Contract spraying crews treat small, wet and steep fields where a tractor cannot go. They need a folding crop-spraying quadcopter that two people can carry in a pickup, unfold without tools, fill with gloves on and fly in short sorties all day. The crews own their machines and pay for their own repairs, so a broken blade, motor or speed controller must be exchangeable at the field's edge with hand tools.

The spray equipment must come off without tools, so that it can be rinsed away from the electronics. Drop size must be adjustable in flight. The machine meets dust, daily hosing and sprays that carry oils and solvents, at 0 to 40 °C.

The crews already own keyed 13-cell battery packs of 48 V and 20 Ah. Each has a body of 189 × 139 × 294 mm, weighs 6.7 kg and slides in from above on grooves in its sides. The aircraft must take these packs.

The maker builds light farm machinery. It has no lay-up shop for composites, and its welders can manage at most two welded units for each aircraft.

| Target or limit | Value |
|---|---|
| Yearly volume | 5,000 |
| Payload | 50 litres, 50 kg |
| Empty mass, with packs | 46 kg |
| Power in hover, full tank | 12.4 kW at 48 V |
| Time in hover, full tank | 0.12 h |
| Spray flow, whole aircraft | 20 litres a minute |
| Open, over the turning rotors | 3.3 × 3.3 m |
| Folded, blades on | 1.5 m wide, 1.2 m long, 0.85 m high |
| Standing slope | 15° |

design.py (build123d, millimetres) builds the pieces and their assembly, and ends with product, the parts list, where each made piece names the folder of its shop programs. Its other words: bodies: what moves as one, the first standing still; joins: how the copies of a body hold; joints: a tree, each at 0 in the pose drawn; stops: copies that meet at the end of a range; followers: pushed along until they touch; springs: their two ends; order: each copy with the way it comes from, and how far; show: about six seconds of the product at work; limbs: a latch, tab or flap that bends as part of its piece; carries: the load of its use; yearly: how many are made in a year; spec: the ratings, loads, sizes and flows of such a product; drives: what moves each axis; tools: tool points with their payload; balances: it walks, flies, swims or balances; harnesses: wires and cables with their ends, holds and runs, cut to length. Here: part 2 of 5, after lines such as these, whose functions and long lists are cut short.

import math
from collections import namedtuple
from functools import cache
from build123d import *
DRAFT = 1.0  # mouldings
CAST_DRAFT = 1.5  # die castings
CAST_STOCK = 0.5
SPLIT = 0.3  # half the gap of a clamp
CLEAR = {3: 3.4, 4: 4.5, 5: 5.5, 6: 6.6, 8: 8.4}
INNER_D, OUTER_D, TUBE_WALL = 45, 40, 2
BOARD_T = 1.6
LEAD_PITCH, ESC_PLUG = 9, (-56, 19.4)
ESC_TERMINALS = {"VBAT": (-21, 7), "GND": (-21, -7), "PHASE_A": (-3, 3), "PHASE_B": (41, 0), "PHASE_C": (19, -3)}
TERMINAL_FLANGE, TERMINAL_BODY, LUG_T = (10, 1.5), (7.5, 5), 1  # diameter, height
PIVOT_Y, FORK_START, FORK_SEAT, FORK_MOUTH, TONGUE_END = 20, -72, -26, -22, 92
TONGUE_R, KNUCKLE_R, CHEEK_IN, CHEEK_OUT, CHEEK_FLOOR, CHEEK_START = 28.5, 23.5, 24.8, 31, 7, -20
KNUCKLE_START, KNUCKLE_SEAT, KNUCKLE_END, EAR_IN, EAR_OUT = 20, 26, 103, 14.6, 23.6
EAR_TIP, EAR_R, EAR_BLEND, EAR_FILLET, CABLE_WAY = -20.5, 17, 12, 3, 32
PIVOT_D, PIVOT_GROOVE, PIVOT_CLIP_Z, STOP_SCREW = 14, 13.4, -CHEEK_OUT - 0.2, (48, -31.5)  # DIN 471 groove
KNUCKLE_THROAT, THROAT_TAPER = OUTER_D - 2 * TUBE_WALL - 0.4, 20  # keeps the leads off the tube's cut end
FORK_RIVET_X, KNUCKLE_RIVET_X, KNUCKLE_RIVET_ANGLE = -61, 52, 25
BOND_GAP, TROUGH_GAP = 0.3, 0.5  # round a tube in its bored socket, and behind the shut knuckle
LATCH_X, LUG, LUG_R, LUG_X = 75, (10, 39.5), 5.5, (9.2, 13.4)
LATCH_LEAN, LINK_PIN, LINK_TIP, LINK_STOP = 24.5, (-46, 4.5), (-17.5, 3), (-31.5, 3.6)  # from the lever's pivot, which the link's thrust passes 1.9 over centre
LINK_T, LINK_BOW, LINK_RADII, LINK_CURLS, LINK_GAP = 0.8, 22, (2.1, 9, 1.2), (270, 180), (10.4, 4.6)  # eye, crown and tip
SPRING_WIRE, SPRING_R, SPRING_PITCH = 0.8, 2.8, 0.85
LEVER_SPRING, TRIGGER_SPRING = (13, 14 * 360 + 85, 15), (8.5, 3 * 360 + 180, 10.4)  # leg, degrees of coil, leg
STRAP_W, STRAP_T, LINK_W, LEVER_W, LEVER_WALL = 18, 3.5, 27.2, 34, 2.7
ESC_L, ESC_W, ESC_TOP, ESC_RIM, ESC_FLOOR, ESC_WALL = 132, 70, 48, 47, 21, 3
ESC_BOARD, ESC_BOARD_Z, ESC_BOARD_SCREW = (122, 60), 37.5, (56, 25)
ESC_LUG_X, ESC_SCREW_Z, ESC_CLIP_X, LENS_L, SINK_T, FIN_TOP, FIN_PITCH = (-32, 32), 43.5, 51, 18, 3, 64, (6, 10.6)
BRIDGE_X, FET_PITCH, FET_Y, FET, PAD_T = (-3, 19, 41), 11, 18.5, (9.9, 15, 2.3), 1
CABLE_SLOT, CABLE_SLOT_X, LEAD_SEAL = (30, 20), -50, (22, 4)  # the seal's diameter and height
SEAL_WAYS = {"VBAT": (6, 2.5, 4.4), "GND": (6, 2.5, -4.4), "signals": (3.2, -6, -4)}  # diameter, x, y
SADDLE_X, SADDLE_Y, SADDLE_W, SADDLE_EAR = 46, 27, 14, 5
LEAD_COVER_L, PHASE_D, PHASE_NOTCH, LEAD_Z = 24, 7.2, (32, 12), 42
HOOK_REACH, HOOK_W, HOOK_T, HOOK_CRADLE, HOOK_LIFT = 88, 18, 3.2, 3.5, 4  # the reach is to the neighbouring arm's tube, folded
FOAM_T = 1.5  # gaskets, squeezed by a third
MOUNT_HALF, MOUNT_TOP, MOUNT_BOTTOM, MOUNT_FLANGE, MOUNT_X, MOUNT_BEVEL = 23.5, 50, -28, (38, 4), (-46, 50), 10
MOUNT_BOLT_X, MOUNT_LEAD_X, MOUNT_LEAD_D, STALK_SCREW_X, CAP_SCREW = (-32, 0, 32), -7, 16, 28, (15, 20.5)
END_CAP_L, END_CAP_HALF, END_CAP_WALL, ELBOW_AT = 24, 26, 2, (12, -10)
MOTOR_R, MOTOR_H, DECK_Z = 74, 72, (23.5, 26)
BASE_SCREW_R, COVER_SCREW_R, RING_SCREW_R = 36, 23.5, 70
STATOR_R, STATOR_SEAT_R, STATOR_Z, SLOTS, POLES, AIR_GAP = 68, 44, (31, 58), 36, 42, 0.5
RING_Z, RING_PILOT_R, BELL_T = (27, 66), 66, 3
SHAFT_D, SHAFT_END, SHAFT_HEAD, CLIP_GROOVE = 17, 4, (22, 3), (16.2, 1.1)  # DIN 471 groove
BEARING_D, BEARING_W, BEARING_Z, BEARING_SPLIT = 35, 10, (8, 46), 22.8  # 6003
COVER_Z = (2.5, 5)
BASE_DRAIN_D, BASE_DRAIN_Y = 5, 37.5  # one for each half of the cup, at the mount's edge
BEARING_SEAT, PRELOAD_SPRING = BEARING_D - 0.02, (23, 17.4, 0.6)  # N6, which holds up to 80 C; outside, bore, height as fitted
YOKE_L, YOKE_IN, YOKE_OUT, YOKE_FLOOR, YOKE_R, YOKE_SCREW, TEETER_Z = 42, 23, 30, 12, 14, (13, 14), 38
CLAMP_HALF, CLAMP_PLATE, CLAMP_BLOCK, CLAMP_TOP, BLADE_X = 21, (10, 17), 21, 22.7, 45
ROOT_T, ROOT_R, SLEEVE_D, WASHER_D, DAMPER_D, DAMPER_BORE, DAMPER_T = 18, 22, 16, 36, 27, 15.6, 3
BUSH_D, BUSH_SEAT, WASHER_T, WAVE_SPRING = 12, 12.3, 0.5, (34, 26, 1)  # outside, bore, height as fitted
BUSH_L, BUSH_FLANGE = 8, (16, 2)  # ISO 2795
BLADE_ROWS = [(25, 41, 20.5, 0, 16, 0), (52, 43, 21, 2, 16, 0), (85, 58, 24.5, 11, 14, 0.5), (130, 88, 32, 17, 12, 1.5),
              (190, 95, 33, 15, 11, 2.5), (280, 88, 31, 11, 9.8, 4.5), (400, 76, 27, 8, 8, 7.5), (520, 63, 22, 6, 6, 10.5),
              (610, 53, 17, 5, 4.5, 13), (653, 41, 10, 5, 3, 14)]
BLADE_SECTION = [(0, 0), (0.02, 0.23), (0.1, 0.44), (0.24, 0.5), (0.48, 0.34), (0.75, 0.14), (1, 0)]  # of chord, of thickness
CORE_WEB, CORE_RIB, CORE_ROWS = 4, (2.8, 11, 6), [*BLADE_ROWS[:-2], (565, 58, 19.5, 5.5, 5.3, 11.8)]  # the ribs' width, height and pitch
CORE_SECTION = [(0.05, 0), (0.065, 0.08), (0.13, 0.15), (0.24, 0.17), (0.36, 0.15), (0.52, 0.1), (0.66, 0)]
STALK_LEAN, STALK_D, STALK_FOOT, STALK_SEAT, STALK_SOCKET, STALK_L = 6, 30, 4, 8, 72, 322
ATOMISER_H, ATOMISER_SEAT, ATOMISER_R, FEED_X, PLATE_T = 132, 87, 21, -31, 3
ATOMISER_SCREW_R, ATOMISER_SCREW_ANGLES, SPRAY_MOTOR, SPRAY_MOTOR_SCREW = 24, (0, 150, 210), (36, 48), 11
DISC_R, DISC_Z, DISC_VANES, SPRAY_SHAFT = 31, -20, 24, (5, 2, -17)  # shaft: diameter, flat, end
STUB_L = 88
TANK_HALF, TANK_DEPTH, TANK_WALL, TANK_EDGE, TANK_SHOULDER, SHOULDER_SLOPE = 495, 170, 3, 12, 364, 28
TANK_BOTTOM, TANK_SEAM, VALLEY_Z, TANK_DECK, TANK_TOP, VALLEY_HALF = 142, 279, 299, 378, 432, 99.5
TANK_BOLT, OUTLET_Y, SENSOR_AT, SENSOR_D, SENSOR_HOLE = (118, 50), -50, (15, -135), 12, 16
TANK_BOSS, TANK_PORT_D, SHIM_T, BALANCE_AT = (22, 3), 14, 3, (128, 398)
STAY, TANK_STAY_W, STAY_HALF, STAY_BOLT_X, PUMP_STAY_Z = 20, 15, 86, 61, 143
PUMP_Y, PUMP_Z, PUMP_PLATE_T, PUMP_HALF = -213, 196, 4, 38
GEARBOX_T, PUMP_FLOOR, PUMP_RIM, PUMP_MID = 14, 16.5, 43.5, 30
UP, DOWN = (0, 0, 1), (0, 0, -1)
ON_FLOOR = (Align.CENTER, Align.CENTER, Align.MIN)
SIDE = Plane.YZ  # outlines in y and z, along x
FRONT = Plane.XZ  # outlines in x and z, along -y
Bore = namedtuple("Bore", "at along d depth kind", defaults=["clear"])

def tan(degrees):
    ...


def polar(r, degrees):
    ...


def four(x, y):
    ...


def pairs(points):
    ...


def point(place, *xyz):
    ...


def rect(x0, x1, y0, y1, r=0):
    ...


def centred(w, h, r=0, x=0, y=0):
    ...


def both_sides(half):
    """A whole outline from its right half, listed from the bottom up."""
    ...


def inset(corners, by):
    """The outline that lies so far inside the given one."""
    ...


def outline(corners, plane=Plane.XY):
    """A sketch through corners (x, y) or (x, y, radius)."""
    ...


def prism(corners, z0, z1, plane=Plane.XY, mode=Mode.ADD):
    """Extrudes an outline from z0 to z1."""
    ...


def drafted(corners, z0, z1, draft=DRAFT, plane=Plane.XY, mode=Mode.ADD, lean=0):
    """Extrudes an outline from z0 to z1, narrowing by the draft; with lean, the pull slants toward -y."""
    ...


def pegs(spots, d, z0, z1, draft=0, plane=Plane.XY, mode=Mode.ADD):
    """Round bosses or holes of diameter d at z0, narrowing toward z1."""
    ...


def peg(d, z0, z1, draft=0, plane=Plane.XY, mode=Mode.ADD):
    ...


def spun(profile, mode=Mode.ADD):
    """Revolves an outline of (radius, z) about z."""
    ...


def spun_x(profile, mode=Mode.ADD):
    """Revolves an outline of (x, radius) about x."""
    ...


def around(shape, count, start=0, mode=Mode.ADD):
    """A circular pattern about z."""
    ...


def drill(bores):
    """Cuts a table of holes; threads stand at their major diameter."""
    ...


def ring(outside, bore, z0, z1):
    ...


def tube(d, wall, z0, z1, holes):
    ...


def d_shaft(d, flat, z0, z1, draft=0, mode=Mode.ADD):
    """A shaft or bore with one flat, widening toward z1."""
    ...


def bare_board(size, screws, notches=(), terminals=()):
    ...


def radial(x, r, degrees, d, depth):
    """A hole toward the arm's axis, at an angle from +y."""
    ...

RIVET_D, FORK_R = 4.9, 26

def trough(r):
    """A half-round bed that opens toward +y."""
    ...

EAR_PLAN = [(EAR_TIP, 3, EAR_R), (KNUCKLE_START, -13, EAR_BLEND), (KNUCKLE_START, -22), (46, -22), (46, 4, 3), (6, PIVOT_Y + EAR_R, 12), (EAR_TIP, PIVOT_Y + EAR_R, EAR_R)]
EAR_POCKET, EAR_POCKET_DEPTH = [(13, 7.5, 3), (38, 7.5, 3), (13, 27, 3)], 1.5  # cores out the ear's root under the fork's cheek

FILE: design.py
KNUCKLE_HOLES = [Bore((0, PIVOT_Y, EAR_OUT), DOWN, PIVOT_D, 2 * EAR_OUT, "ream"),
                 *(Bore((LATCH_X + 14, LUG[0], side * LUG[1]), (-1, 0, 0), 4, 28, "ream") for side in (1, -1)),
                 *(radial(KNUCKLE_RIVET_X, KNUCKLE_R, side * KNUCKLE_RIVET_ANGLE, RIVET_D, 5) for side in (1, -1))]


@cache
def ear_gap():
    """The room between the knuckle's ears, rounded at their roots."""
    mouth, root = -44, KNUCKLE_START + 0.5
    wide, narrow = (EAR_IN - x * tan(1) for x in (mouth, root))
    with BuildPart() as part:
        prism([(mouth, -wide), (root, -narrow, EAR_FILLET), (root, narrow, EAR_FILLET), (mouth, wide)], -60, 60, FRONT)
        drafted(rect(-40, 50, -EAR_OUT, EAR_OUT), mouth, KNUCKLE_SEAT, 1, SIDE, Mode.INTERSECT)
        peg(CABLE_WAY, root + 1, mouth, -1, SIDE)
    return part.part


@cache
def knuckle_forging():
    """The outer tube's socket, forged and then milled all over. Two ears leave the way free for the cables; four lugs carry the latch either way up."""
    y, z = LUG
    with BuildPart() as lug:
        prism([(y - LUG_R - 0.6, 12), (y + LUG_R + 3, 12), (y + LUG_R - 0.3, z + LUG_R, 5.2), (y - LUG_R + 0.1, z + LUG_R, 5.2)], 0, 20, SIDE)
        drafted(rect(*LUG_X, -10, 30), 12, 50, 0.75, mode=Mode.INTERSECT)
    with BuildPart() as part:
        for side in (1, -1):
            drafted(EAR_PLAN, 0, side * EAR_OUT, CAST_DRAFT)
        prism(trough(KNUCKLE_R - 0.15), -20, 50, SIDE, Mode.INTERSECT)
        spun_x([(KNUCKLE_START - 1, 0), (KNUCKLE_START, KNUCKLE_R), (TONGUE_END + 1, KNUCKLE_R), (TONGUE_END + 1.5, TONGUE_R - 1),
                (KNUCKLE_END - 2, TONGUE_R - 1), (KNUCKLE_END - 1, TONGUE_R - 2), (KNUCKLE_END, 0)])
        lugs = [Pos(LATCH_X, 0, 0) * one for one in (lug.part, lug.part.mirror(Plane.YZ))]
        add(lugs + [one.mirror(Plane.XY) for one in lugs])
        for side in (1, -1):  # the lever spring's abutment
            drafted(rect(LATCH_X - 11, LATCH_X + 11, y + SPRING_R + 0.1, y + LUG_R + 1.8), side * 12, side * 30)
        add(ear_gap(), mode=Mode.SUBTRACT)
        for side in (1, -1):
            drafted(EAR_POCKET, side * EAR_OUT, side * (EAR_OUT - EAR_POCKET_DEPTH), 45, mode=Mode.SUBTRACT)
            pegs([(0, PIVOT_Y)], PIVOT_D - CAST_STOCK, side * EAR_OUT, side * (EAR_IN - 1), 2, mode=Mode.SUBTRACT)
        peg(OUTER_D - 0.2, KNUCKLE_END + 1, KNUCKLE_SEAT, 0.55, SIDE, Mode.SUBTRACT)
        peg(KNUCKLE_THROAT, KNUCKLE_SEAT, KNUCKLE_START, THROAT_TAPER, SIDE, Mode.SUBTRACT)
    return part.part


def make_hinge_knuckle():
    with BuildPart() as part:
        add(knuckle_forging())
        peg(OUTER_D + BOND_GAP, KNUCKLE_END + 1, KNUCKLE_SEAT, plane=SIDE, mode=Mode.SUBTRACT)
        drill(KNUCKLE_HOLES)
    return part.part


# The latch is a toggle in compression: the lever pushes a bowed spring link against the strap's head, and so draws the strap
# toward the pivot. The link gives 1 mm at 300 N, which takes up tolerance, creep and wear. A sprung trigger locks the shut lever.
LEVER_FRAME = Pos(0, *LUG) * Rot(LATCH_LEAN, 0, 0)
LEVER_ROOF = [(-73, -18.8, 2), (-52.6, 15.2, 18), (-22, 15.2, 30), (5.5, 9, 6)]
LEVER_SKIRT = [(6.5, -6, 5), (-10, -6), (-48, -20), (-64, -24)]
LEVER_HOLES = [Bore((LEVER_W / 2, *at), (-1, 0, 0), d, LEVER_W) for at, d in (((0, 0), 4.1), (LINK_PIN, 4), (LINK_STOP, 3))]
LIP, FLAG_W = (-49, -4.6), 2.4  # the edge of the strap under which the trigger hooks; the trigger's stop


def lever_room(wall):
    with BuildPart() as part:
        prism(inset([(-93, -52.1), *LEVER_ROOF[1:3], (33, 2.8), (33, -52.1)], wall), -20, 20, SIDE)
        drafted(rect(wall - LEVER_W / 2, LEVER_W / 2 - wall, -100, 40), -25, 16, 0.6, mode=Mode.INTERSECT)
    return part.part


@cache
def lever_moulding():
    """A curved channel that covers link and trigger, and shuts against the tongue."""
    arm_axis, flag = LEVER_FRAME.inverse().position, LINK_PIN[0] - FLAG_W / 2
    with BuildPart() as part:
        prism(LEVER_ROOF + LEVER_SKIRT, -20, 20, SIDE)
        drafted(rect(-LEVER_W / 2, LEVER_W / 2, -100, 40), -25, 16, 0.6, mode=Mode.INTERSECT)
        add(lever_room(LEVER_WALL), mode=Mode.SUBTRACT)
        pegs([(arm_axis.Y, arm_axis.Z)], 2 * TONGUE_R + 0.1, -20, 20, plane=SIDE, mode=Mode.SUBTRACT)
        drafted(centred(8, 14, 3, 0, -24), 16, 9, 3, mode=Mode.SUBTRACT)
        drafted(rect(-5.5, 5.5, flag - 0.1, flag + 6.5), 16, 9, mode=Mode.SUBTRACT)
    return part.part


def make_latch_lever():
    with BuildPart() as part:
        add(lever_moulding())
        drill(LEVER_HOLES)
    return part.part


LINK_L = math.dist(LINK_PIN, LINK_TIP)
LINK_FRAME = Pos(0, *LINK_PIN) * Rot(math.degrees(math.asin((LINK_TIP[1] - LINK_PIN[1]) / LINK_L)), 0, 0)


def link_centres():
    """Those of the link's eye, crown and tip, with the eye at the origin."""
    (eye, crown, tip), (cos, sin) = LINK_RADII, polar(1, LINK_BOW)
    along = LINK_L / 2 + (tip - eye) / (2 * sin)
    return Vector(0, 0), Vector(along, (eye - crown + along * sin) / cos), Vector(LINK_L, 0)


def make_latch_link():
    turns = [90 + LINK_BOW + LINK_CURLS[0], 90 + LINK_BOW, 90 - LINK_BOW, 90 - LINK_BOW - LINK_CURLS[1]]
    with BuildPart() as part:
        with BuildSketch(SIDE):
            with BuildLine():
                inner, outer = ([CenterArc(centre, r + t, start, end - start) for centre, r, start, end in zip(link_centres(), LINK_RADII, turns, turns[1:])] for t in (0, LINK_T))
                for eye, crown, tip in (inner, outer):
                    add([eye, crown, tip])
                    Line(eye @ 1, crown @ 0)
                    Line(crown @ 1, tip @ 0)
                Line(inner[0] @ 0, outer[0] @ 0)
                Line(inner[2] @ 1, outer[2] @ 1)
            make_face()
        extrude(amount=LINK_W / 2, both=True)
        prism(centred(LINK_GAP[0], 2 * LINK_GAP[1]), -5, 5, Plane.XY.rotated((LINK_BOW, 0, 0)), Mode.SUBTRACT)
    return part.part


TRIGGER_HOOK = [(LIP[0] - 1, -0.9), (-54.6, -3.05, 1), (-62.9, -26), (-60, -27.4), (-53, -11, 3), (LIP[0] + 2, LIP[1] - 1), (LIP[0] + 2, LIP[1] - 0.2), (LIP[0] - 1, LIP[1] - 0.2)]
TRIGGER_PADDLE = [(-62.9, -26), (-73, -32, 1), (-71.6, -34.6, 1), (-59.4, -27.6, 1), (-60.6, -24.7)]


def make_latch_trigger():
    """The safety catch. A finger under its paddle first unhooks it, and then lifts the lever."""
    u, v = LINK_PIN
    with BuildPart() as part:
        for side, hub in ((1, 1), (-1, -5)):
            drafted(TRIGGER_HOOK, 0, side * 8, 0.6, SIDE)
            drafted(TRIGGER_PADDLE, 0, side * 12, 0.6, SIDE)
            drafted([(u - 3.2, v + 2.4), (-54, -3.4), (LIP[0] - 1.2, -1.6), (u, v - 3.6)], 0, hub, 0.6, SIDE)
            drafted(rect(u - FLAG_W / 2, u + FLAG_W / 2, v + 3, v + 10.2, 0.8), 0, hub, 0.6, SIDE)
            drafted(centred(8.2, 8.2, 3.2, u, v), 0, hub, 0.6, SIDE)
        for hub in (1, -5):
            pegs([LINK_PIN], 4.2, 0, hub, -0.6, SIDE, Mode.SUBTRACT)
    return part.part


def torsion_spring(first, coil, last):
    """Wound about z from +x"""
    r, high = SPRING_WIRE / 2, SPRING_PITCH * coil / 360
    with BuildPart() as part:
        spun(rect(SPRING_R - r - 0.02, SPRING_R + r + 0.02, -r - 0.02, high + r + 0.02, 0.3))
        pegs([(SPRING_R, 0)], SPRING_WIRE, 0, first, plane=FRONT)
        pegs([(SPRING_R, high)], SPRING_WIRE, 0, -last, plane=Plane(Rot(0, 0, coil) * FRONT.location))
    return part.part


def make_lever_spring():
    """Stands the open lever up, out of the tongue's way."""
    return torsion_spring(*LEVER_SPRING)


def make_trigger_spring():
    return torsion_spring(*TRIGGER_SPRING)


STRAP_FLUTE = (1.2, 6.6, 1.2)  # from, to, depth


def make_latch_strap():
    """Wraps the tongue from the lower lugs. Its head has an undercut seat for the link's tip, and the trigger's lip."""
    inside, outside, half, slope = TONGUE_R, TONGUE_R + STRAP_T, STRAP_W / 2, STRAP_W / 2 * tan(0.6)
    (y, z), (near, far, deep), tip = LUG, STRAP_FLUTE, LINK_RADII[2] + LINK_T
    wall, floor = LINK_TIP[0] + tip, LINK_TIP[1] - tip
    head = [(wall + 5, -3.1, 1), (wall + 4, floor + 4.6, 1), (wall - 0.45, floor + 4.6, 0.5), (wall + 0.35, floor, 1), (-27, floor, 5), (LIP[0], LIP[1] + 2.2, 1), (*LIP, 0), (-41, LIP[1], 0), (-33, -3.1, 0)]
    with BuildPart() as part:
        band = [(-half, inside + slope), (0, inside), (half, inside + slope), (half, outside - slope), (0, outside), (-half, outside - slope)]
        revolve(outline(band, Plane.XY.rotated((108, 0, 0))), Axis.X, 160)
        for side in (1, -1):
            flute = [(side * near, outside + 1), (side * (near + 0.3), outside - deep), (side * (far - 0.3), outside - deep), (side * far, outside + 1)]
            revolve(outline(flute, Plane.XY.rotated((165, 0, 0))), Axis.X, 75, mode=Mode.SUBTRACT)
        for end in (half, -half):
            drafted(head, 0, end, 0.6, Plane(LEVER_FRAME * SIDE.location))
            drafted([(-4, -inside - 0.2), (2, -inside - 0.2, 3), (y + 1, 2 - z), (y - 2, -1 - z), (0, -outside - 0.6, 3), (-4, 0.5 - outside)], 0, end, 0.6, SIDE)
            pegs([(y, -z)], 2 * LUG_R, 0, end, 0.6, SIDE)
        for end in (half, -half):
            pegs([(y, -z)], 4.4, end, 0, 0.6, SIDE, Mode.SUBTRACT)
    return part.part


def make_pivot_bush():
    bore, r = PIVOT_D / 2 + 0.02, PIVOT_D / 2 + 1
    with BuildPart() as part:
        spun([(bore, EAR_OUT + 0.2), (r + 3, EAR_OUT + 0.2), (r + 3, CHEEK_IN), (r, CHEEK_IN), (r, CHEEK_OUT - 0.2), (bore, CHEEK_OUT - 0.2)])
    return part.part


def make_pivot_pin():
    """It runs through both cheeks and both ears, so that the rotor's lift cannot tilt it in them"""
    r, head, tip = PIVOT_D / 2 - 0.01, CHEEK_OUT + 0.2, PIVOT_CLIP_Z - 2.6
    with BuildPart() as part:
        spun([(0, tip), (r - 0.8, tip), (r, tip + 0.8), (r, head), (r + 3, head), (r + 3, head + 2.5), (r + 2.5, head + 3), (0, head + 3)])
        spun(rect(PIVOT_GROOVE / 2, r + 1, PIVOT_CLIP_Z - CLIP_GROOVE[1], PIVOT_CLIP_Z), Mode.SUBTRACT)
    return part.part


# ---------------------------------------------------------------- speed controller

ESC_PLAN = centred(ESC_L, ESC_W, 7)
ESC_SIDE = ESC_W / 2 - (ESC_RIM - ESC_SCREW_Z) * tan(DRAFT)
ESC_SCREWS = [((x, side * ESC_SIDE, ESC_SCREW_Z), (0, *polar(1, 90 + side * (90 - DRAFT)))) for x in ESC_LUG_X for side in (1, -1)]
TRAY_HOLES = [Bore(at, along, CLEAR[3], ESC_WALL + 0.5) for at, along in ESC_SCREWS]
SINK_HOLES = [Bore(Vector(at) + Vector(along) * (ESC_WALL - 0.5), along, 3, 5.6, "tap") for at, along in ESC_SCREWS]
SEAL_Z, BOARD_TOP, SINK_TOP = ESC_FLOOR + 1.2, ESC_BOARD_Z + BOARD_T, ESC_TOP + SINK_T
FETS = [(x + k * FET_PITCH / 2, side * FET_Y) for x in BRIDGE_X for side in (1, -1) for k in (-1, 1)]
PAD_PLAN = centred(6 * FET_PITCH, 10)


@cache
def tray_moulding():
    """The board's sealed room above the floor, and a skirt below it that straddles the tube."""
    deck, port, (seal, high) = ESC_FLOOR + ESC_WALL - 0.5, [(CABLE_SLOT_X, 0)], LEAD_SEAL
    with BuildPart() as part:
        drafted(ESC_PLAN, ESC_RIM, SPLIT)
        for x, y in four(ESC_CLIP_X, ESC_W / 2):  # grip pads
            drafted(centred(16, 3.6, 0.8, x, y), ESC_RIM, ESC_RIM - 20)
        drafted(inset(ESC_PLAN, ESC_WALL), ESC_RIM, deck, mode=Mode.SUBTRACT)
        drafted(inset(ESC_PLAN, ESC_WALL - 0.2), SPLIT, ESC_FLOOR, mode=Mode.SUBTRACT)
        for side in (1, -1):
            drafted(centred(2.6, ESC_W - 4, 0, side * SADDLE_X), ESC_FLOOR + 1, SPLIT, 0.6)
        pegs(four(SADDLE_X, SADDLE_Y), 7.6, ESC_FLOOR + 1, SPLIT, 0.6)
        pegs(four(*ESC_BOARD_SCREW), 7, deck - 1, ESC_BOARD_Z, 0.6)
        pegs(port, seal + 5, deck - 1, SEAL_Z + high, DRAFT)
        peg(OUTER_D, -ESC_L, ESC_L, plane=SIDE, mode=Mode.SUBTRACT)
        pegs(four(SADDLE_X, SADDLE_Y), 2.8, SPLIT, ESC_FLOOR, 0.5, mode=Mode.SUBTRACT)
        pegs(four(*ESC_BOARD_SCREW), 2.4, ESC_BOARD_Z, deck + 1, 0.5, mode=Mode.SUBTRACT)
        pegs(port, seal, SEAL_Z + high, SEAL_Z, DRAFT, mode=Mode.SUBTRACT)
        pegs(port, seal - 2, 10, SEAL_Z, DRAFT, mode=Mode.SUBTRACT)
        drafted(centred(12, PHASE_NOTCH[0], 0, ESC_L / 2), ESC_RIM, ESC_RIM - PHASE_NOTCH[1], 3, mode=Mode.SUBTRACT)
    return part.part


def make_controller_tray():
    with BuildPart() as part:
        add(tray_moulding())
        drill(TRAY_HOLES)
    return part.part


def flat_gasket(outside, inside):
    with BuildPart() as part:
        prism(outside, 0, FOAM_T)
        prism(inside, 0, FOAM_T, mode=Mode.SUBTRACT)
    return part.part


TRAY_GASKET = inset(ESC_PLAN, -0.1), inset(ESC_PLAN, ESC_WALL)


def make_tray_gasket():
    return flat_gasket(*TRAY_GASKET)


def make_lead_seal():
    """Slit open with a knife, laid round the threaded leads, and pressed into the tray's floor"""
    d, high = LEAD_SEAL
    with BuildPart() as part:
        peg(d + 0.8, high, 0, 2)
        for bore, *spot in SEAL_WAYS.values():
            pegs([spot], bore, high, 0, DRAFT, mode=Mode.SUBTRACT)
    return part.part


LENS_PLAN = [(-ESC_L / 2 + 0.1, 0.1 - ESC_W / 2, 7), (LENS_L - ESC_L / 2, 0.1 - ESC_W / 2, 5), (LENS_L - ESC_L / 2, ESC_W / 2 - 0.1, 5), (-ESC_L / 2 + 0.1, ESC_W / 2 - 0.1, 7)]


@cache
def sink_casting():
    """The controller's whole lid. Two rails under it reach down to the transistors; the lens is bonded over its window."""
    start, inner, rails = LENS_L - ESC_L / 2 + 1, ESC_W / 2 - ESC_WALL - 0.1, [Plane((BRIDGE_X[1], y, 0)) for y in (FET_Y, -FET_Y)]
    with BuildPart() as part:
        drafted(ESC_PLAN, ESC_TOP, SINK_TOP)
        drafted(rect(start, -20, -32, 32, 3), SINK_TOP - 1, FIN_TOP - 1, 3)
        for x0, x1, half in ((start + 2.5, -22.5, inner - 5.1), (start + 2.5, ESC_LUG_X[0] - 4.6, 29.5)):
            drafted(rect(x0, x1, -half, half, 2), ESC_TOP, FIN_TOP - 4, 3, mode=Mode.SUBTRACT)
        drafted(inset(LENS_PLAN, 4), ESC_TOP, SINK_TOP, 3, mode=Mode.SUBTRACT)
        for rail in rails:
            drafted(inset(PAD_PLAN, -0.3), ESC_TOP, BOARD_TOP + FET[2] + 0.8 * PAD_T, 2, rail)
            drafted(inset(PAD_PLAN, 1.5), SINK_TOP, ESC_TOP + 0.5, 10, rail, Mode.SUBTRACT)
        fin = drafted(centred(2.6, 8.6), ESC_TOP + 0.3, FIN_TOP, 2, mode=Mode.PRIVATE)
        with Locations((23, 0)), GridLocations(*FIN_PITCH, 14, 6):
            add(fin)
        add([drafted(centred(2.4, 12, 0, x, y), FIN_TOP, FIN_TOP - 2.5, 5, mode=Mode.PRIVATE) for x in (-40, -33.5, -27) for y in (28, -28)], mode=Mode.SUBTRACT)
        for x in ESC_LUG_X:
            for side in (1, -1):
                drafted(centred(9, 4.6, 0, x, side * (inner - 2.3)), ESC_TOP, ESC_SCREW_Z - 3)
    return part.part


def make_heat_sink():
    with BuildPart() as part:
        add(sink_casting())
        drill(SINK_HOLES)
    return part.part


def make_lamp_lens():
    with BuildPart() as part:
        drafted(LENS_PLAN, SINK_TOP, FIN_TOP - 1, 4)
        fillet(part.edges().group_by(Axis.Z)[-1], 3)
        drafted(inset(LENS_PLAN, 2.6), SINK_TOP, FIN_TOP - 3.4, 4, mode=Mode.SUBTRACT)
    return part.part


def make_controller_board():
    """The leads come up through the notch in its end."""
    return bare_board(ESC_BOARD, ESC_BOARD_SCREW, [rect(-ESC_L, CABLE_SLOT_X + 12, -10, 10, 3)], ESC_TERMINALS.values())


def make_terminal():
    with BuildPart() as part:
        peg(TERMINAL_FLANGE[0], 0, TERMINAL_FLANGE[1])
        peg(TERMINAL_BODY[0], 0, -TERMINAL_BODY[1])
        Hole(2.5)
    return part.part


def make_power_transistor():
    """Its drain is the cooling face on top."""
    wide, long, high = FET
    with BuildPart() as part:
        Box(wide, 10.1, high, align=ON_FLOOR)
        Box(wide - 0.8, long, 0.6, align=ON_FLOOR)
    return part.part


def slot_grommet(notch, wall, bore, spots):
    """A slit grommet that slides into a wall's notch, and is squeezed by the lid; z = 0 is the wall's rim"""
    wide, deep = notch
    with BuildPart() as part:
        prism(rect(-wide / 2 - 1.5, wide / 2 + 1.5, -deep - 1.5, 0.6), -wall / 2 - 1.6, wall / 2 + 1.6, FRONT)
        prism(centred(2 * wide, 4 * deep), -wall / 2 - 0.1, wall / 2 + 0.1, FRONT, Mode.SUBTRACT)
        prism(both_sides([(wide / 2 - deep * tan(3) + 0.4, -deep - 0.4), (wide / 2 + 0.4, 0.6)]), -wall, wall, FRONT)
        pegs(spots, bore, -2 * wall, 2 * wall, plane=FRONT, mode=Mode.SUBTRACT)
    return part.part


def make_phase_grommet():
    return slot_grommet(PHASE_NOTCH, ESC_WALL, PHASE_D - 0.2, [(k * LEAD_PITCH, LEAD_Z - ESC_RIM) for k in (-1, 0, 1)])


def make_slot_edging():
    """Lines the tube's cable slot"""
    with BuildPart() as part:
        with BuildSketch():
            SlotOverall(*CABLE_SLOT)
            SlotOverall(CABLE_SLOT[0] - 1.6, CABLE_SLOT[1] - 1.6, mode=Mode.SUBTRACT)
        extrude(amount=OUTER_D)
        peg(OUTER_D - 0.1, -50, 50, plane=SIDE, mode=Mode.INTERSECT)
        peg(OUTER_D - 2 * TUBE_WALL - 1, -50, 50, plane=SIDE, mode=Mode.SUBTRACT)
    return part.part


def make_thermal_pad():
    """Insulates a row of transistors from the heat sink"""
    with BuildPart() as part:
        prism(inset(PAD_PLAN, -1), 0, PAD_T)
    return part.part


def make_saddle():
    """The lower half of a tube clamp."""
    with BuildPart() as part:
        peg(OUTER_D + 7, -SADDLE_W, SADDLE_W, plane=SIDE)
        prism(centred(2 * SADDLE_W, 80), 0, -SADDLE_EAR)
        drafted(centred(SADDLE_W, 2 * SADDLE_Y + 13, 4), -SPLIT, -30, mode=Mode.INTERSECT)
        peg(OUTER_D, -SADDLE_W, SADDLE_W, plane=SIDE, mode=Mode.SUBTRACT)
        pegs([(0, SADDLE_Y), (0, -SADDLE_Y)], 4, -SADDLE_EAR, 0, mode=Mode.SUBTRACT)
    return part.part


LEAD_COVER_PLAN = centred(LEAD_COVER_L, ESC_W - 2, 6)
HOOK_ROOT, HOOK_LOW = ESC_W / 2 - 1, OUTER_D / 2 - HOOK_CRADLE
HOOK_UNDER = [(HOOK_ROOT - 3, SPLIT), (HOOK_ROOT + 0.2, SPLIT), (HOOK_ROOT + 0.7, SINK_TOP - 3 - HOOK_T, 1), (46, SINK_TOP - 3 - HOOK_T, 8), (HOOK_REACH - 15, OUTER_D / 2, 14),
              (HOOK_REACH + 6, OUTER_D / 2, OUTER_D / 2 - 1), (HOOK_REACH + 12, HOOK_LOW - 0.6, 2), (HOOK_REACH + 22, HOOK_LOW + 4)]
HOOK_OVER = [(HOOK_REACH + 21.8, HOOK_LOW + 7), (HOOK_REACH + 13, HOOK_LOW + 4.4, 4), (HOOK_REACH + 7, OUTER_D / 2 + HOOK_T, 14), (HOOK_REACH - 13.4, OUTER_D / 2 + HOOK_T, 10),
             (47.6, SINK_TOP - 3, 12), (HOOK_ROOT - 3, SINK_TOP - 3)]


def make_lead_cover():
    """Bridges the motor leads between controller and motor. Its springy hook snaps over the neighbouring arm, and keeps both folded."""
    with BuildPart() as part:
        drafted(LEAD_COVER_PLAN, SPLIT, SINK_TOP)
        fillet(part.edges().group_by(Axis.Z)[-1], 2.5)
        with BuildPart():
            prism(HOOK_UNDER + HOOK_OVER, -HOOK_W, HOOK_W, SIDE)
            drafted(rect(-HOOK_W / 2, HOOK_W / 2, 0, 2 * HOOK_REACH), SPLIT, SINK_TOP, 0.6, mode=Mode.INTERSECT)
        drafted(inset(LEAD_COVER_PLAN, 2.4), SPLIT, ESC_TOP + 0.4, mode=Mode.SUBTRACT)
        pegs([(0, SADDLE_Y + 0.5), (0, -SADDLE_Y - 0.5)], 9.4, ESC_TOP + 1, SPLIT, 0.6)
        pegs([(0, SADDLE_Y), (0, -SADDLE_Y)], 5.5, ESC_TOP + 4, 19, DRAFT, mode=Mode.SUBTRACT)
        pegs([(0, SADDLE_Y), (0, -SADDLE_Y)], 2.8, SPLIT, 16, 0.5, mode=Mode.SUBTRACT)
        peg(OUTER_D, -20, 20, plane=SIDE, mode=Mode.SUBTRACT)
        drafted(centred(40, PHASE_NOTCH[0]), 0, ESC_TOP - 1, 2, mode=Mode.SUBTRACT)
    return part.part


# ---------------------------------------------------------------- motor mount

MOUNT_SECTION = both_sides([(17, MOUNT_BOTTOM, 3), (MOUNT_HALF, -19, 6), (MOUNT_HALF, MOUNT_TOP - MOUNT_FLANGE[1], 2),
                            (MOUNT_FLANGE[0], MOUNT_TOP - MOUNT_FLANGE[1], 1), (MOUNT_FLANGE[0], MOUNT_TOP, 1)])
MOUNT_VOID = both_sides([(8, 23, 6), (13, 25.5, 6), (21, 25.5, 2), (21, MOUNT_TOP - 3, 3)])
MOUNT_BORE = OUTER_D + 0.3
BASE_SCREWS = four(*polar(BASE_SCREW_R, 60))
MOUNT_HOLES = [*(Bore((x, y, MOUNT_TOP), DOWN, CLEAR[6], MOUNT_FLANGE[1]) for x, y in BASE_SCREWS),
               *(radial(x, MOUNT_HALF, 0, CLEAR[5], 2 * MOUNT_HALF) for x in MOUNT_BOLT_X),
               *(Bore((side * STALK_SCREW_X, 0, MOUNT_BOTTOM), UP, 5, 9, "tap") for side in (1, -1)),
               *(Bore((MOUNT_X[1], y, z), (-1, 0, 0), 3, 9, "blind") for y, z in four(*CAP_SCREW)),
               Bore((MOUNT_LEAD_X, 0, MOUNT_BOTTOM), UP, MOUNT_LEAD_D, 10)]


def make_motor_mount():
    with BuildPart() as part:
        prism(MOUNT_SECTION, MOUNT_X[0] - 10, MOUNT_X[1], SIDE)
        prism(MOUNT_VOID, -60, 60, SIDE, Mode.SUBTRACT)
        peg(MOUNT_BORE, -60, 60, plane=SIDE, mode=Mode.SUBTRACT)
        split(bisect_by=Plane((MOUNT_X[0], 0, 0), z_dir=(1, 0, -tan(MOUNT_BEVEL))))
        drill(MOUNT_HOLES)
    return part.part


END_CAP_PLAN = both_sides([(END_CAP_HALF, MOUNT_BOTTOM - 3, 13), (END_CAP_HALF, MOUNT_TOP, 10)])
END_CAP_HOLES = [Bore((ELBOW_AT[0], 0, MOUNT_BOTTOM - 3), UP, 10.2, 4)]


@cache
def end_cap_moulding():
    with BuildPart() as part:
        drafted(END_CAP_PLAN, 0, END_CAP_L, 2, SIDE)
        fillet(part.edges().group_by(Axis.X)[-1], 5)
        drafted(centred(20, 54, 4, 0, 8), END_CAP_L - 1, END_CAP_L + 3, 20, SIDE)
        with BuildPart(mode=Mode.SUBTRACT) as room:
            drafted(inset(END_CAP_PLAN, END_CAP_WALL), 0, END_CAP_L - END_CAP_WALL, 2, SIDE)
            fillet(room.edges().group_by(Axis.X)[-1], 3)
            drafted(centred(17, 51, 3, 0, 8), END_CAP_L - 3, END_CAP_L + 1, 20, SIDE)
        pegs(four(*CAP_SCREW), 10.6, END_CAP_L - 1, 0, DRAFT, SIDE)
        pegs(four(*CAP_SCREW), 7.2, END_CAP_L + 1, 3, DRAFT, SIDE, Mode.SUBTRACT)
        pegs(four(*CAP_SCREW), CLEAR[3] + 0.1, 3, 0, plane=SIDE, mode=Mode.SUBTRACT)
    return part.part


def make_end_cap():
    with BuildPart() as part:
        add(end_cap_moulding())
        drill(END_CAP_HOLES)
    return part.part


def make_stub_antenna():
    with BuildPart() as part:
        prism(both_sides([(15, -STUB_L, 13), (21, 0)]), -11, 11, FRONT)
        fillet(part.edges().filter_by(lambda e: e.center().Z < -1 and abs(e.center().Y) > 10), 6)
        prism(centred(9, 22, 4, 0, -50), -12, 12, FRONT, Mode.SUBTRACT)
        prism(centred(2 * STALK_SCREW_X + 14, 30, 8), -STALK_FOOT, 0)
        pegs(pairs([(STALK_SCREW_X, 0)]), CLEAR[5], -STALK_FOOT, 0, mode=Mode.SUBTRACT)
    return part.part


# ---------------------------------------------------------------- motor

COVER_SCREWS = [polar(COVER_SCREW_R, a) for a in (30, 150, 270)]
BASE_HOLES = [*(Bore((x, y, 0), UP, 6, 15, "tap") for x, y in BASE_SCREWS), *(Bore((x, y, COVER_Z[1]), UP, 3, 10, "tap") for x, y in COVER_SCREWS),
              *(Bore((0, side * BASE_DRAIN_Y, 0), UP, BASE_DRAIN_D, 4) for side in (1, -1))]
BEARING_TOP = BEARING_Z[1] + BEARING_W
SHOULDER_R = 15


@cache
def base_casting():
    """A ribbed cup: bearing tube, stator seat and vented deck."""
    seat, bore = STATOR_SEAT_R + CAST_STOCK, BEARING_D / 2 - 0.3
    with BuildPart() as part:
        spun([(bore, COVER_Z[1]), (28.5, COVER_Z[1]), (29, 0), (43, 0), (44, DECK_Z[0] - 1.2), (45.2, DECK_Z[0]), (MOTOR_R - 0.2, DECK_Z[0]), (MOTOR_R, DECK_Z[1]),
              (46.5, DECK_Z[1]), (46.2, STATOR_Z[0] + CAST_STOCK), (seat + 0.3, STATOR_Z[0] + CAST_STOCK), (seat - 0.2, STATOR_Z[1]), (41.6, STATOR_Z[1]),
              (40.3, 4), (39.3, 3), (32, 3), (31.5, COVER_Z[1] + 3), (22.6, COVER_Z[1] + 3), (21.6, COVER_Z[1] + 4), (20.6, BEARING_TOP + 3), (SHOULDER_R - 0.7, BEARING_TOP + 3),
              (SHOULDER_R - 0.5, BEARING_TOP - CAST_STOCK), (bore - 0.6, BEARING_TOP - CAST_STOCK)])
        around(drafted(rect(19, 42.5, -1.7, 1.7), COVER_Z[1] + 1, 40, mode=Mode.PRIVATE), 2)
        around(drafted(rect(30.5, 42, -1.75, 1.75), 2, COVER_Z[1] + 1.5, 0.6, mode=Mode.PRIVATE), 2)
        for start in (60, 120):
            around(drafted([(30, -6, 5.9), (42, -6), (42, 6), (30, 6, 5.9)], 1, 14, 2, mode=Mode.PRIVATE), 2, start)
        pegs(COVER_SCREWS, 8, COVER_Z[1] + 1, COVER_Z[1] + 9, 3)
        pegs(BASE_SCREWS, 4.6, 14, 0, 2, mode=Mode.SUBTRACT)
        around(drafted(centred(19, 28, 6, 59), DECK_Z[1], DECK_Z[0] - 1, 5, mode=Mode.PRIVATE), 8, mode=Mode.SUBTRACT)
    return part.part

def make_motor_base():
    with BuildPart() as part:
        add(base_casting())
        spun([(0, COVER_Z[1]), (BEARING_SEAT / 2 + 0.5, COVER_Z[1]), (BEARING_SEAT / 2, COVER_Z[1] + 0.5), (BEARING_SEAT / 2, BEARING_TOP),
              (SHOULDER_R, BEARING_TOP), (SHOULDER_R, MOTOR_H), (0, MOTOR_H)], Mode.SUBTRACT)
        spun([(STATOR_SEAT_R, STATOR_Z[0]), (50, STATOR_Z[0]), (50, STATOR_Z[1]), (STATOR_SEAT_R - 0.5, STATOR_Z[1]), (STATOR_SEAT_R, STATOR_Z[1] - 0.5)], Mode.SUBTRACT)
        drill(BASE_HOLES)
    return part.part


def make_stator():
    """The wound stack of a frameless motor"""
    z0, z1 = STATOR_Z
    with BuildPart() as part:
        with BuildSketch(Plane.XY.offset(z0)):
            Circle(STATOR_R)
            with PolarLocations(STATOR_R - 8, SLOTS, 180 / SLOTS):
                Rectangle(20, 2.4, mode=Mode.SUBTRACT)
            Circle(STATOR_SEAT_R + 0.02, mode=Mode.SUBTRACT)
        extrude(amount=z1 - z0)
        around(prism(centred(7.6, z1 - z0 + 7, 3, 0, (z0 + z1) / 2), 51, 64.5, SIDE, Mode.PRIVATE), SLOTS)
    return part.part


RING_SCREWS = [polar(RING_SCREW_R, 60 * k) for k in range(6)]
RING_THREADS = [Bore((x, y, RING_Z[1]), DOWN, 3, 5.5) for x, y in RING_SCREWS]


def make_magnet_ring():
    back, (z0, z1) = MOTOR_R - 2.8, RING_Z
    with BuildPart() as part:
        spun([(back, z0), (MOTOR_R, z0), (MOTOR_R, z1), (RING_PILOT_R, z1), (RING_PILOT_R, z1 - 6.5), (back, z1 - 6.5)])
        around(prism(rect(STATOR_R + AIR_GAP, back + 0.5, -4.2, 4.2), *STATOR_Z, mode=Mode.PRIVATE), POLES)
        drill(RING_THREADS)
    return part.part


BELL_HOLES = [*(Bore((x, y, MOTOR_H), DOWN, CLEAR[3], 7) for x, y in RING_SCREWS), *(Bore((x, y, MOTOR_H), DOWN, 5, 11, "tap") for x, y in four(*YOKE_SCREW))]
BELL_BORE, BELL_PILOT_R, BELL_RIB_Z, BELL_HUB_Z = SHAFT_D + 0.03, RING_PILOT_R - 0.03, RING_Z[1] - 3, BEARING_TOP + PRELOAD_SPRING[2]


@cache
def bell_casting():
    """The motor's lid. Its ribs pump cooling air out through the slots under the rim."""
    under = MOTOR_H - BELL_T
    with BuildPart() as part:
        spun([(7.7, MOTOR_H), (MOTOR_R - 1.2, MOTOR_H), (MOTOR_R - 0.2, MOTOR_H - 1), (MOTOR_R, under), (13.4, under), (12.4, under - 1),
              (11, BELL_HUB_Z - CAST_STOCK), (8.1, BELL_HUB_Z - CAST_STOCK)])
        around(drafted(rect(10, RING_PILOT_R + 0.8, -1.6, 1.6), under + 1, BELL_RIB_Z, 3, mode=Mode.PRIVATE), 6)
        around(drafted(rect(34, RING_PILOT_R + 0.8, -1.4, 1.4), under + 1, BELL_RIB_Z, 3, mode=Mode.PRIVATE), 6, 30)
        around(drafted(rect(RING_PILOT_R + 0.2, MOTOR_R - 0.7, -7, 7, 2), under + 1, RING_Z[1] - CAST_STOCK, 3, mode=Mode.PRIVATE), 6)
        pegs(four(*YOKE_SCREW), 10.5, under + 1, MOTOR_H - 10, 3)
        pegs(four(*YOKE_SCREW), 3.8, MOTOR_H, MOTOR_H - 10, 2, mode=Mode.SUBTRACT)
    return part.part


def make_motor_bell():
    with BuildPart() as part:
        add(bell_casting())
        spun([(0, 50), (14, 50), (14, BELL_HUB_Z), (BELL_BORE / 2, BELL_HUB_Z), (BELL_BORE / 2, MOTOR_H), (0, MOTOR_H)], Mode.SUBTRACT)
        spun(rect(BELL_PILOT_R, 80, 50, RING_Z[1]), Mode.SUBTRACT)
        drill(BELL_HOLES)
    return part.part


def make_motor_shaft():
    """Its head carries the thrust and centres the propeller yoke"""
    r, head, top, groove = SHAFT_D / 2, SHAFT_HEAD[0] / 2 - 0.03, MOTOR_H + SHAFT_HEAD[1], BEARING_Z[0] - CLIP_GROOVE[1]
    with BuildPart() as part:
        spun([(0, SHAFT_END), (r - 0.6, SHAFT_END), (r, SHAFT_END + 1), (r, MOTOR_H), (head, MOTOR_H), (head, top - 0.5), (head - 0.5, top), (0, top)])
        spun(rect(CLIP_GROOVE[0] / 2, r + 1, groove, BEARING_Z[0]), Mode.SUBTRACT)
    return part.part


SPACER_D, SPACER_BORE, SPACER_Z = BEARING_D - 0.1, 31, (BEARING_Z[0] + BEARING_W, BEARING_Z[1])


def make_bearing_spacer():
    return ring(SPACER_D, SPACER_BORE, *SPACER_Z)


INNER_SPACER = (21.5, 18)  # outside, bore


def make_inner_spacer():
    """Leads the force from one inner ring to the other while the shaft is pressed in"""
    return ring(*INNER_SPACER, *SPACER_Z)


def make_bearing_cover():
    """Its spigot holds the outer rings against the base's shoulder"""
    z0, z1 = COVER_Z
    with BuildPart() as part:
        spun([(0, 1), (16, 1), (17, z0), (27.5, z0), (27.5, z1), (17.4, z1), (17.3, BEARING_Z[0]), (15, BEARING_Z[0]), (14.8, 3.2), (0, 3.2)])
        pegs(COVER_SCREWS, CLEAR[3] + 0.1, z0, z1, mode=Mode.SUBTRACT)
    return part.part


def circlip(groove, top):
    r = groove / 2 + 2.3
    with BuildPart() as part:
        with BuildSketch(Plane.XY.offset(top)):
            Circle(r)
            with Locations((r, 0)):
                RectangleRounded(4, 8, 1.5)
            Circle(groove / 2, mode=Mode.SUBTRACT)
            with Locations((r, 0)):
                Rectangle(10, 1.5, mode=Mode.SUBTRACT)
        extrude(amount=-1)
    return part.part


# ---------------------------------------------------------------- propeller

YOKE_TOP, YOKE_SEAT = TEETER_Z + YOKE_R, 6
YOKE_SECTION = both_sides([(YOKE_OUT, 0, 2), (YOKE_OUT, YOKE_TOP + 1, 0.5), (YOKE_IN, YOKE_TOP + 1, 0.5), (YOKE_IN, YOKE_FLOOR, 1.5)])
YOKE_CROWN = both_sides([(YOKE_L / 2 + 4, -1), (YOKE_R - 3, YOKE_TOP, YOKE_R)])


def make_propeller_yoke():
    """The post of the teetering hub; its floor is the teeter's stop."""
    with BuildPart() as part:
        prism(YOKE_SECTION, -YOKE_L / 2, YOKE_L / 2, SIDE)
        prism(YOKE_CROWN, -YOKE_OUT, YOKE_OUT, FRONT, Mode.INTERSECT)
        pegs([(0, TEETER_Z)], 8, -YOKE_OUT, YOKE_OUT, plane=FRONT, mode=Mode.SUBTRACT)
        with Locations((0, 0, YOKE_FLOOR)):
            Hole(SHAFT_HEAD[0] / 2)
            with Locations(*four(*YOKE_SCREW)):
                CounterBoreHole(CLEAR[5] / 2, 5, YOKE_FLOOR - YOKE_SEAT)
    return part.part


def make_blade_clamp():
    """Two of these hold the blades and the teeter bushes between them."""
    z0, z1 = CLAMP_PLATE
    end, middle = BLADE_X + CLAMP_HALF, centred(2 * CLAMP_BLOCK, 2 * CLAMP_HALF - 0.6, 3)
    with BuildPart() as pocket:
        drafted([(CLAMP_BLOCK + 2, -17.5, 3), (end - 3.5, -17.5, 16), (end - 3.5, 17.5, 16), (CLAMP_BLOCK + 2, 17.5, 3)], z1, z0 + 4, 5)
        pegs([(BLADE_X, 0)], 19, z0, z1, 3, mode=Mode.SUBTRACT)
        drafted(centred(60, 3.6, 0, BLADE_X), z0, z1, 3, mode=Mode.SUBTRACT)
        drafted(centred(3.6, 60, 0, BLADE_X), z0, z1, 3, mode=Mode.SUBTRACT)
    with BuildPart() as part:
        drafted(centred(2 * end, 2 * CLAMP_HALF, 19.5), z0, z1, CAST_DRAFT)
        drafted(middle, z0, CLAMP_TOP, CAST_DRAFT)
        drafted(middle, z0, SPLIT, CAST_DRAFT)
        drafted(inset(middle, 4.5), 0, CLAMP_TOP - 3.5, 2, mode=Mode.SUBTRACT)
        around(pocket.part, 2, mode=Mode.SUBTRACT)
        peg(BUSH_SEAT, -30, 30, plane=FRONT, mode=Mode.SUBTRACT)
        pegs(pairs([(BLADE_X, 0)]), 8.6, z1, z0, 2, mode=Mode.SUBTRACT)
    return part.part


def blade_points(row, section):
    """An aerofoil's upper and lower side, from the leading edge (+y) back to a trailing edge 1 thick."""
    x, chord, lead, twist, thick, rise = row
    frame, camber = Pos(x, 0, rise) * Rot(twist, 0, 0), 0.04 * chord * min(twist / 5, 1)
    shape = [*section[:-1], (section[-1][0], 0.5 / thick)]
    return [[point(frame, 0, lead - u * chord, 4 * camber * u * (1 - u) + side * half * thick) for u, half in shape] for side in (1, -1)]


def aerofoil(row):
    upper, lower = blade_points(row, BLADE_SECTION)
    skin = Edge.make_spline(upper[::-1] + lower[1:], parameters=[0, 2.5, 5.2, 7.6, 9, 9.9, 10.3, 10.7, 11.6, 13, 15.4, 18.1, 20.6])
    return Face(Wire([skin, Edge.make_line(lower[-1], upper[-1])]))


def blade_root(r, thick, end):
    """A flat root, which runs out into the blade as a wedge."""
    plan, high = [(-r, -r, r - 4), (end, -r, 3), (end, r, 3), (-r, r, r - 4)], thick / 2 + 0.5
    with BuildPart() as part:
        for side in (1, -1):
            drafted(plan, 0, side * thick / 2, 0.6)
        prism([(-30, -high), (ROOT_R, -high), (end + 2, -1), (end + 2, 1), (ROOT_R, high), (-30, high)], -30, 30, FRONT, Mode.INTERSECT)
    return part.part


def sleeve_hole():
    for side in (1, -1):
        peg(SLEEVE_D + 0.4, side * ROOT_T / 2, 0, 0.6, mode=Mode.SUBTRACT)


@cache
def blade_form():
    """11% thick, with its mass forward, so that it flutters only above the drive's top speed."""
    with BuildPart() as part:
        loft([aerofoil(row) for row in BLADE_ROWS])
        add(blade_root(ROOT_R, ROOT_T, 58))
        sleeve_hole()
    return part.part


@cache
def make_blade_core_ccw():
    """The first of two shots, in which the solid blade is moulded without voids. Its hole and retracting pins hold it in the second mould"""
    sides = [blade_points(row, CORE_SECTION) for row in CORE_ROWS]
    wide, high, pitch = CORE_RIB
    with BuildPart() as ribs:  # they key the shots together
        for k in range(-3, 4):
            for end in (high, -high):
                drafted(rect(-ROOT_R, 60, k * pitch - wide / 2, k * pitch + wide / 2), 0, end)
        add(blade_root(ROOT_R - 2.5, high, 54), mode=Mode.INTERSECT)
    with BuildPart() as part:
        loft([Face(Wire.make_polygon(upper[::-1] + lower[1:])) for upper, lower in sides], ruled=True)
        add([blade_root(ROOT_R - 2.2, CORE_WEB, 55), ribs.part])
        sleeve_hole()
    return part.part


def make_blade_core_cw():
    with BuildPart() as part:
        mirror(make_blade_core_ccw(), Plane.XZ)
    return part.part


@cache
def make_blade_ccw():
    with BuildPart() as part:
        add(blade_form())
        add(make_blade_core_ccw(), mode=Mode.SUBTRACT)
    return part.part


def make_blade_cw():
    with BuildPart() as part:
        mirror(make_blade_ccw(), Plane.XZ)
    return part.part


def make_blade_washer():
    return ring(WASHER_D, SLEEVE_D + 0.3, 0, WASHER_T)


def make_teeter_bush():
    """Its flange is caught between the clamps and the yoke."""
    with BuildPart() as part:
        peg(BUSH_D, 0, BUSH_L)
        peg(BUSH_FLANGE[0], BUSH_L - BUSH_FLANGE[1], BUSH_L)
        peg(8.03, 0, BUSH_L, mode=Mode.SUBTRACT)
    return part.part


def make_teeter_damper():
    """A rubber washer, squeezed between yoke and clamp."""
    return ring(DAMPER_D, DAMPER_BORE, 0, DAMPER_T)


# ---------------------------------------------------------------- atomiser

STALK_FLANGE = Plane.XY.rotated((0, STALK_LEAN, 0))
STALK_RIVET_Z = (12 - STALK_SOCKET, ATOMISER_H - STALK_L - 12)
STALK_SOCKET_R = 18.5
STALK_BRACKET_HOLES = [*(Bore(STALK_FLANGE.from_local_coords((side * STALK_SCREW_X, 0, 0)), -STALK_FLANGE.z_dir, CLEAR[5], STALK_FOOT) for side in (1, -1)),
                       Bore((0, 20, STALK_RIVET_Z[0]), (0, -1, 0), RIVET_D, 40)]
STALK_HOLES = [Bore((0, STALK_D / 2, z), (0, -1, 0), RIVET_D, STALK_D) for z in STALK_RIVET_Z]


@cache
def stalk_bracket_moulding():
    with BuildPart() as part:
        peg(2 * STALK_SOCKET_R + 1.3, 4, -STALK_SOCKET, 0.6)
        for turn in (45, 135):
            loft([outline(centred(w, t), Plane.XY.rotated((0, 0, turn)).offset(z)) for w, t, z in ((56, 3, 4), (52, 2.2, -34), (34, 1.6, -62))], ruled=True)
        split(bisect_by=STALK_FLANGE, keep=Keep.BOTTOM)
        loft([outline(centred(2 * STALK_SCREW_X + long, wide, 14), STALK_FLANGE.offset(z)) for long, wide, z in ((16, 47, 0), (14.8, 46.86, -STALK_FOOT))], ruled=True)
        with BuildPart():
            for y in (-8.5, 8.5):  # gussets beside the screws
                loft([outline(centred(w, t, 0, 0, y), Plane.XY.offset(z)) for w, t, z in ((69, 3.2, 4), (68, 2.9, -9), (32, 2.2, -34))], ruled=True)
            split(bisect_by=STALK_FLANGE.offset(-1), keep=Keep.BOTTOM)
        peg(STALK_D + 1.5, -STALK_SOCKET, -STALK_SEAT, 0.62, mode=Mode.SUBTRACT)
        peg(STALK_D + 1.5, 4, 2 - STALK_SEAT, DRAFT, mode=Mode.SUBTRACT)
        peg(STALK_D - 4, -STALK_SEAT, 2 - STALK_SEAT, DRAFT, mode=Mode.SUBTRACT)
    return part.part


def make_stalk_bracket():
    with BuildPart() as part:
        add(stalk_bracket_moulding())
        drill(STALK_BRACKET_HOLES)
    return part.part


STALK_SPAN = (ATOMISER_SEAT - STALK_L, -STALK_SEAT)


def make_stalk_tube():
    return tube(STALK_D, TUBE_WALL, *STALK_SPAN, STALK_HOLES)


ATOMISER_SCREWS = [polar(ATOMISER_SCREW_R, a) for a in ATOMISER_SCREW_ANGLES]
ATOMISER_PLAN = [(FEED_X - 8, -7, 6), (-15, -28, 7), (12, -21, 14), (29, -4, 4), (29, 4, 4), (12, 21, 14), (-15, 28, 7), (FEED_X - 8, 7, 6)]
ATOMISER_HOLES = [Bore((0, 20, STALK_RIVET_Z[1] + STALK_L), (0, -1, 0), RIVET_D, 40)]
SPIGOT_TOP, FEED_BORE, FEED_OUTLET_X = 13, 7.4, -13.2


@cache
def atomiser_moulding():
    """The motor's shroud, with the hose spigot beside it."""
    with BuildPart() as part:
        spun([(0, 0), (ATOMISER_R, 0), (ATOMISER_R - 1, ATOMISER_SEAT - 6), (STALK_SOCKET_R + 0.25, ATOMISER_SEAT + 6), (STALK_SOCKET_R - 0.15, ATOMISER_H), (0, ATOMISER_H)])
        drafted(ATOMISER_PLAN, 0, PLATE_T)
        pegs(ATOMISER_SCREWS, 7.6, 1, 13, DRAFT)
        pegs([(FEED_X, 0)], 10.2, 1, SPIGOT_TOP, DRAFT)
        spun([(0, 0), (SPRAY_MOTOR[0] / 2 + 0.6, 0), (SPRAY_MOTOR[0] / 2 - 0.15, ATOMISER_SEAT - 8), (16, ATOMISER_SEAT - 3), (8, ATOMISER_SEAT - 3), (8.1, ATOMISER_SEAT),
              (STALK_D / 2 + 0.05, ATOMISER_SEAT), (STALK_D / 2 + 0.5, ATOMISER_H), (0, ATOMISER_H)], Mode.SUBTRACT)
        pegs([(FEED_X, 0)], FEED_BORE, 0, SPIGOT_TOP, 0.6, mode=Mode.SUBTRACT)
        pegs(ATOMISER_SCREWS, 2.3, 0, 10, mode=Mode.SUBTRACT)
    return part.part


def make_atomiser_housing():
    with BuildPart() as part:
        add(atomiser_moulding())
        drill(ATOMISER_HOLES)
    return part.part


SPRAY_MOTOR_SCREWS = [(0, SPRAY_MOTOR_SCREW), (0, -SPRAY_MOTOR_SCREW)]
FEED_CHANNEL, FEED_GASKET_T = rect(FEED_X - 4, -9, -4, 4, 3.8), 1.5
FEED_RIM, FEED_GASKET_SEAT = inset(FEED_CHANNEL, -2.2), -0.8 * FEED_GASKET_T


def make_feed_gasket():
    """Roofs the channel, across the seam between housing and motor"""
    with BuildPart() as part:
        prism(FEED_RIM, 0, FEED_GASKET_T)
        pegs([(FEED_X, 0)], FEED_BORE, 0, FEED_GASKET_T, mode=Mode.SUBTRACT)
    return part.part


def make_feed_plate():
    """Carries the motor, and leads the liquid from the spigot to the middle of the disc"""
    with BuildPart() as part:
        drafted(ATOMISER_PLAN, 0, -PLATE_T)
        drafted(FEED_RIM, -1, -8.5)
        drafted(FEED_CHANNEL, 0, -6.3, mode=Mode.SUBTRACT)
        drafted(inset(FEED_CHANNEL, -2.4), 0, FEED_GASKET_SEAT, mode=Mode.SUBTRACT)
        pegs([(FEED_OUTLET_X, 0)], 7, -8.5, -6.3, DRAFT, mode=Mode.SUBTRACT)
        peg(7, -PLATE_T, 0, DRAFT, mode=Mode.SUBTRACT)
        pegs(ATOMISER_SCREWS + SPRAY_MOTOR_SCREWS, CLEAR[3] + 0.1, -PLATE_T, 0, mode=Mode.SUBTRACT)
    return part.part


def make_spray_disc():
    """The channels between its vanes speed the liquid up, and throw it off the rim."""
    d, flat, end = SPRAY_SHAFT
    with BuildPart() as part:
        spun([(0, DISC_Z), (DISC_R, DISC_Z), (DISC_R - 0.1, DISC_Z + 2), (5.2, DISC_Z + 2, 1.5), (4.9, -7), (0, -7)])
        around(drafted(rect(18, DISC_R - 0.6, -0.7, 0.7), DISC_Z + 1, DISC_Z + 8, mode=Mode.PRIVATE), DISC_VANES)
        d_shaft(d + 0.04, flat + 0.02, end, -6, 0.6, Mode.SUBTRACT)
        peg(CLEAR[3], DISC_Z, end, mode=Mode.SUBTRACT)
    return part.part


SPRAY_MOTOR_THREADS = [Bore((x, y, 0), UP, 3, 7) for x, y in SPRAY_MOTOR_SCREWS]
SPRAY_SHAFT_THREADS = [Bore((0, 0, SPRAY_SHAFT[2]), UP, 3, 7)]


def make_atomiser_motor():
    with BuildPart() as part:
        Cylinder(SPRAY_MOTOR[0] / 2, SPRAY_MOTOR[1], align=ON_FLOOR)
        chamfer(part.edges().group_by(Axis.Z)[-1], 1.5)
        peg(SPRAY_SHAFT[0] + 0.06, 0, 30, mode=Mode.SUBTRACT)
        drill(SPRAY_MOTOR_THREADS)
    return part.part


def make_atomiser_shaft():
    d, flat, end = SPRAY_SHAFT
    with BuildPart() as part:
        peg(d, -6, 30)
        d_shaft(d, flat, end, -6)
        drill(SPRAY_SHAFT_THREADS)
    return part.part


# ---------------------------------------------------------------- tank

TANK_PLAN = both_sides([(26, 5 - TANK_DEPTH, 30), (44, -TANK_DEPTH, 30), (185, -TANK_DEPTH, 150), (TANK_HALF, -105, 122), (TANK_HALF, 105, 122), (185, TANK_DEPTH, 150)])
TANK_FRONT = both_sides([(152, TANK_BOTTOM, 60), (212, 187, 90), (TANK_HALF + 20, 232), (TANK_HALF + 20, TANK_DECK), (254, TANK_DECK, 30),
                         (180, TANK_TOP, 30), (VALLEY_HALF, TANK_TOP, 13), (VALLEY_HALF - 2, VALLEY_Z, 15)])


@cache
def tank_body(wall):
    """The tank's skin, or the room so far inside it: two lobes, a sump, and a valley in which the batteries hang."""
    with BuildPart() as part:
        for end in (TANK_SHOULDER, TANK_BOTTOM - 10):
            drafted(inset(TANK_PLAN, wall), TANK_SEAM, end)
        drafted(inset(TANK_PLAN, wall + (TANK_SHOULDER - TANK_SEAM) * tan(DRAFT)), TANK_SHOULDER, TANK_TOP + 10, SHOULDER_SLOPE)
        fillet(part.edges().filter_by_position(Axis.Z, TANK_SHOULDER - 0.1, TANK_SHOULDER + 0.1), 20 - wall)
        prism(inset(TANK_FRONT, wall), -TANK_DEPTH - 20, TANK_DEPTH + 20, FRONT, Mode.INTERSECT)
        decks = part.faces().filter_by(lambda f: abs(f.normal_at().Y) < 1e-6 and abs(f.center().X) < TANK_HALF - 20)
        edges = [e for f in decks for e in f.edges()]
        fillet([e for e in edges if edges.count(e) == 1], TANK_EDGE - wall)
    return part.part


OUTLET_X = PUMP_PLATE_T / 2 + PUMP_MID
TANK_NUTS = [*(Bore((x, y, TANK_TOP), DOWN, TANK_PORT_D, 6) for x, y in four(*TANK_BOLT)),
             *(Bore((x, y, TANK_SEAM), (0, -y / TANK_DEPTH, 0), TANK_PORT_D, 6) for x, y in four(STAY_BOLT_X, TANK_DEPTH))]
BALANCE_Y = (TANK_SHOULDER - TANK_SEAM) * tan(DRAFT) + (BALANCE_AT[1] - TANK_SHOULDER) * tan(SHOULDER_SLOPE) - TANK_DEPTH
BALANCE_PORTS = [Bore((x, BALANCE_Y, z), (0, *polar(1, -SHOULDER_SLOPE)), TANK_PORT_D, 6) for x, z in pairs([BALANCE_AT])]  # a hose joins the air of both lobes
TANK_HOLES = [*TANK_NUTS, *BALANCE_PORTS, *(Bore((side * OUTLET_X, OUTLET_Y, TANK_BOTTOM), UP, TANK_PORT_D, 6) for side in (1, -1)),
              Bore((*SENSOR_AT, VALLEY_Z), DOWN, SENSOR_HOLE, 6)]
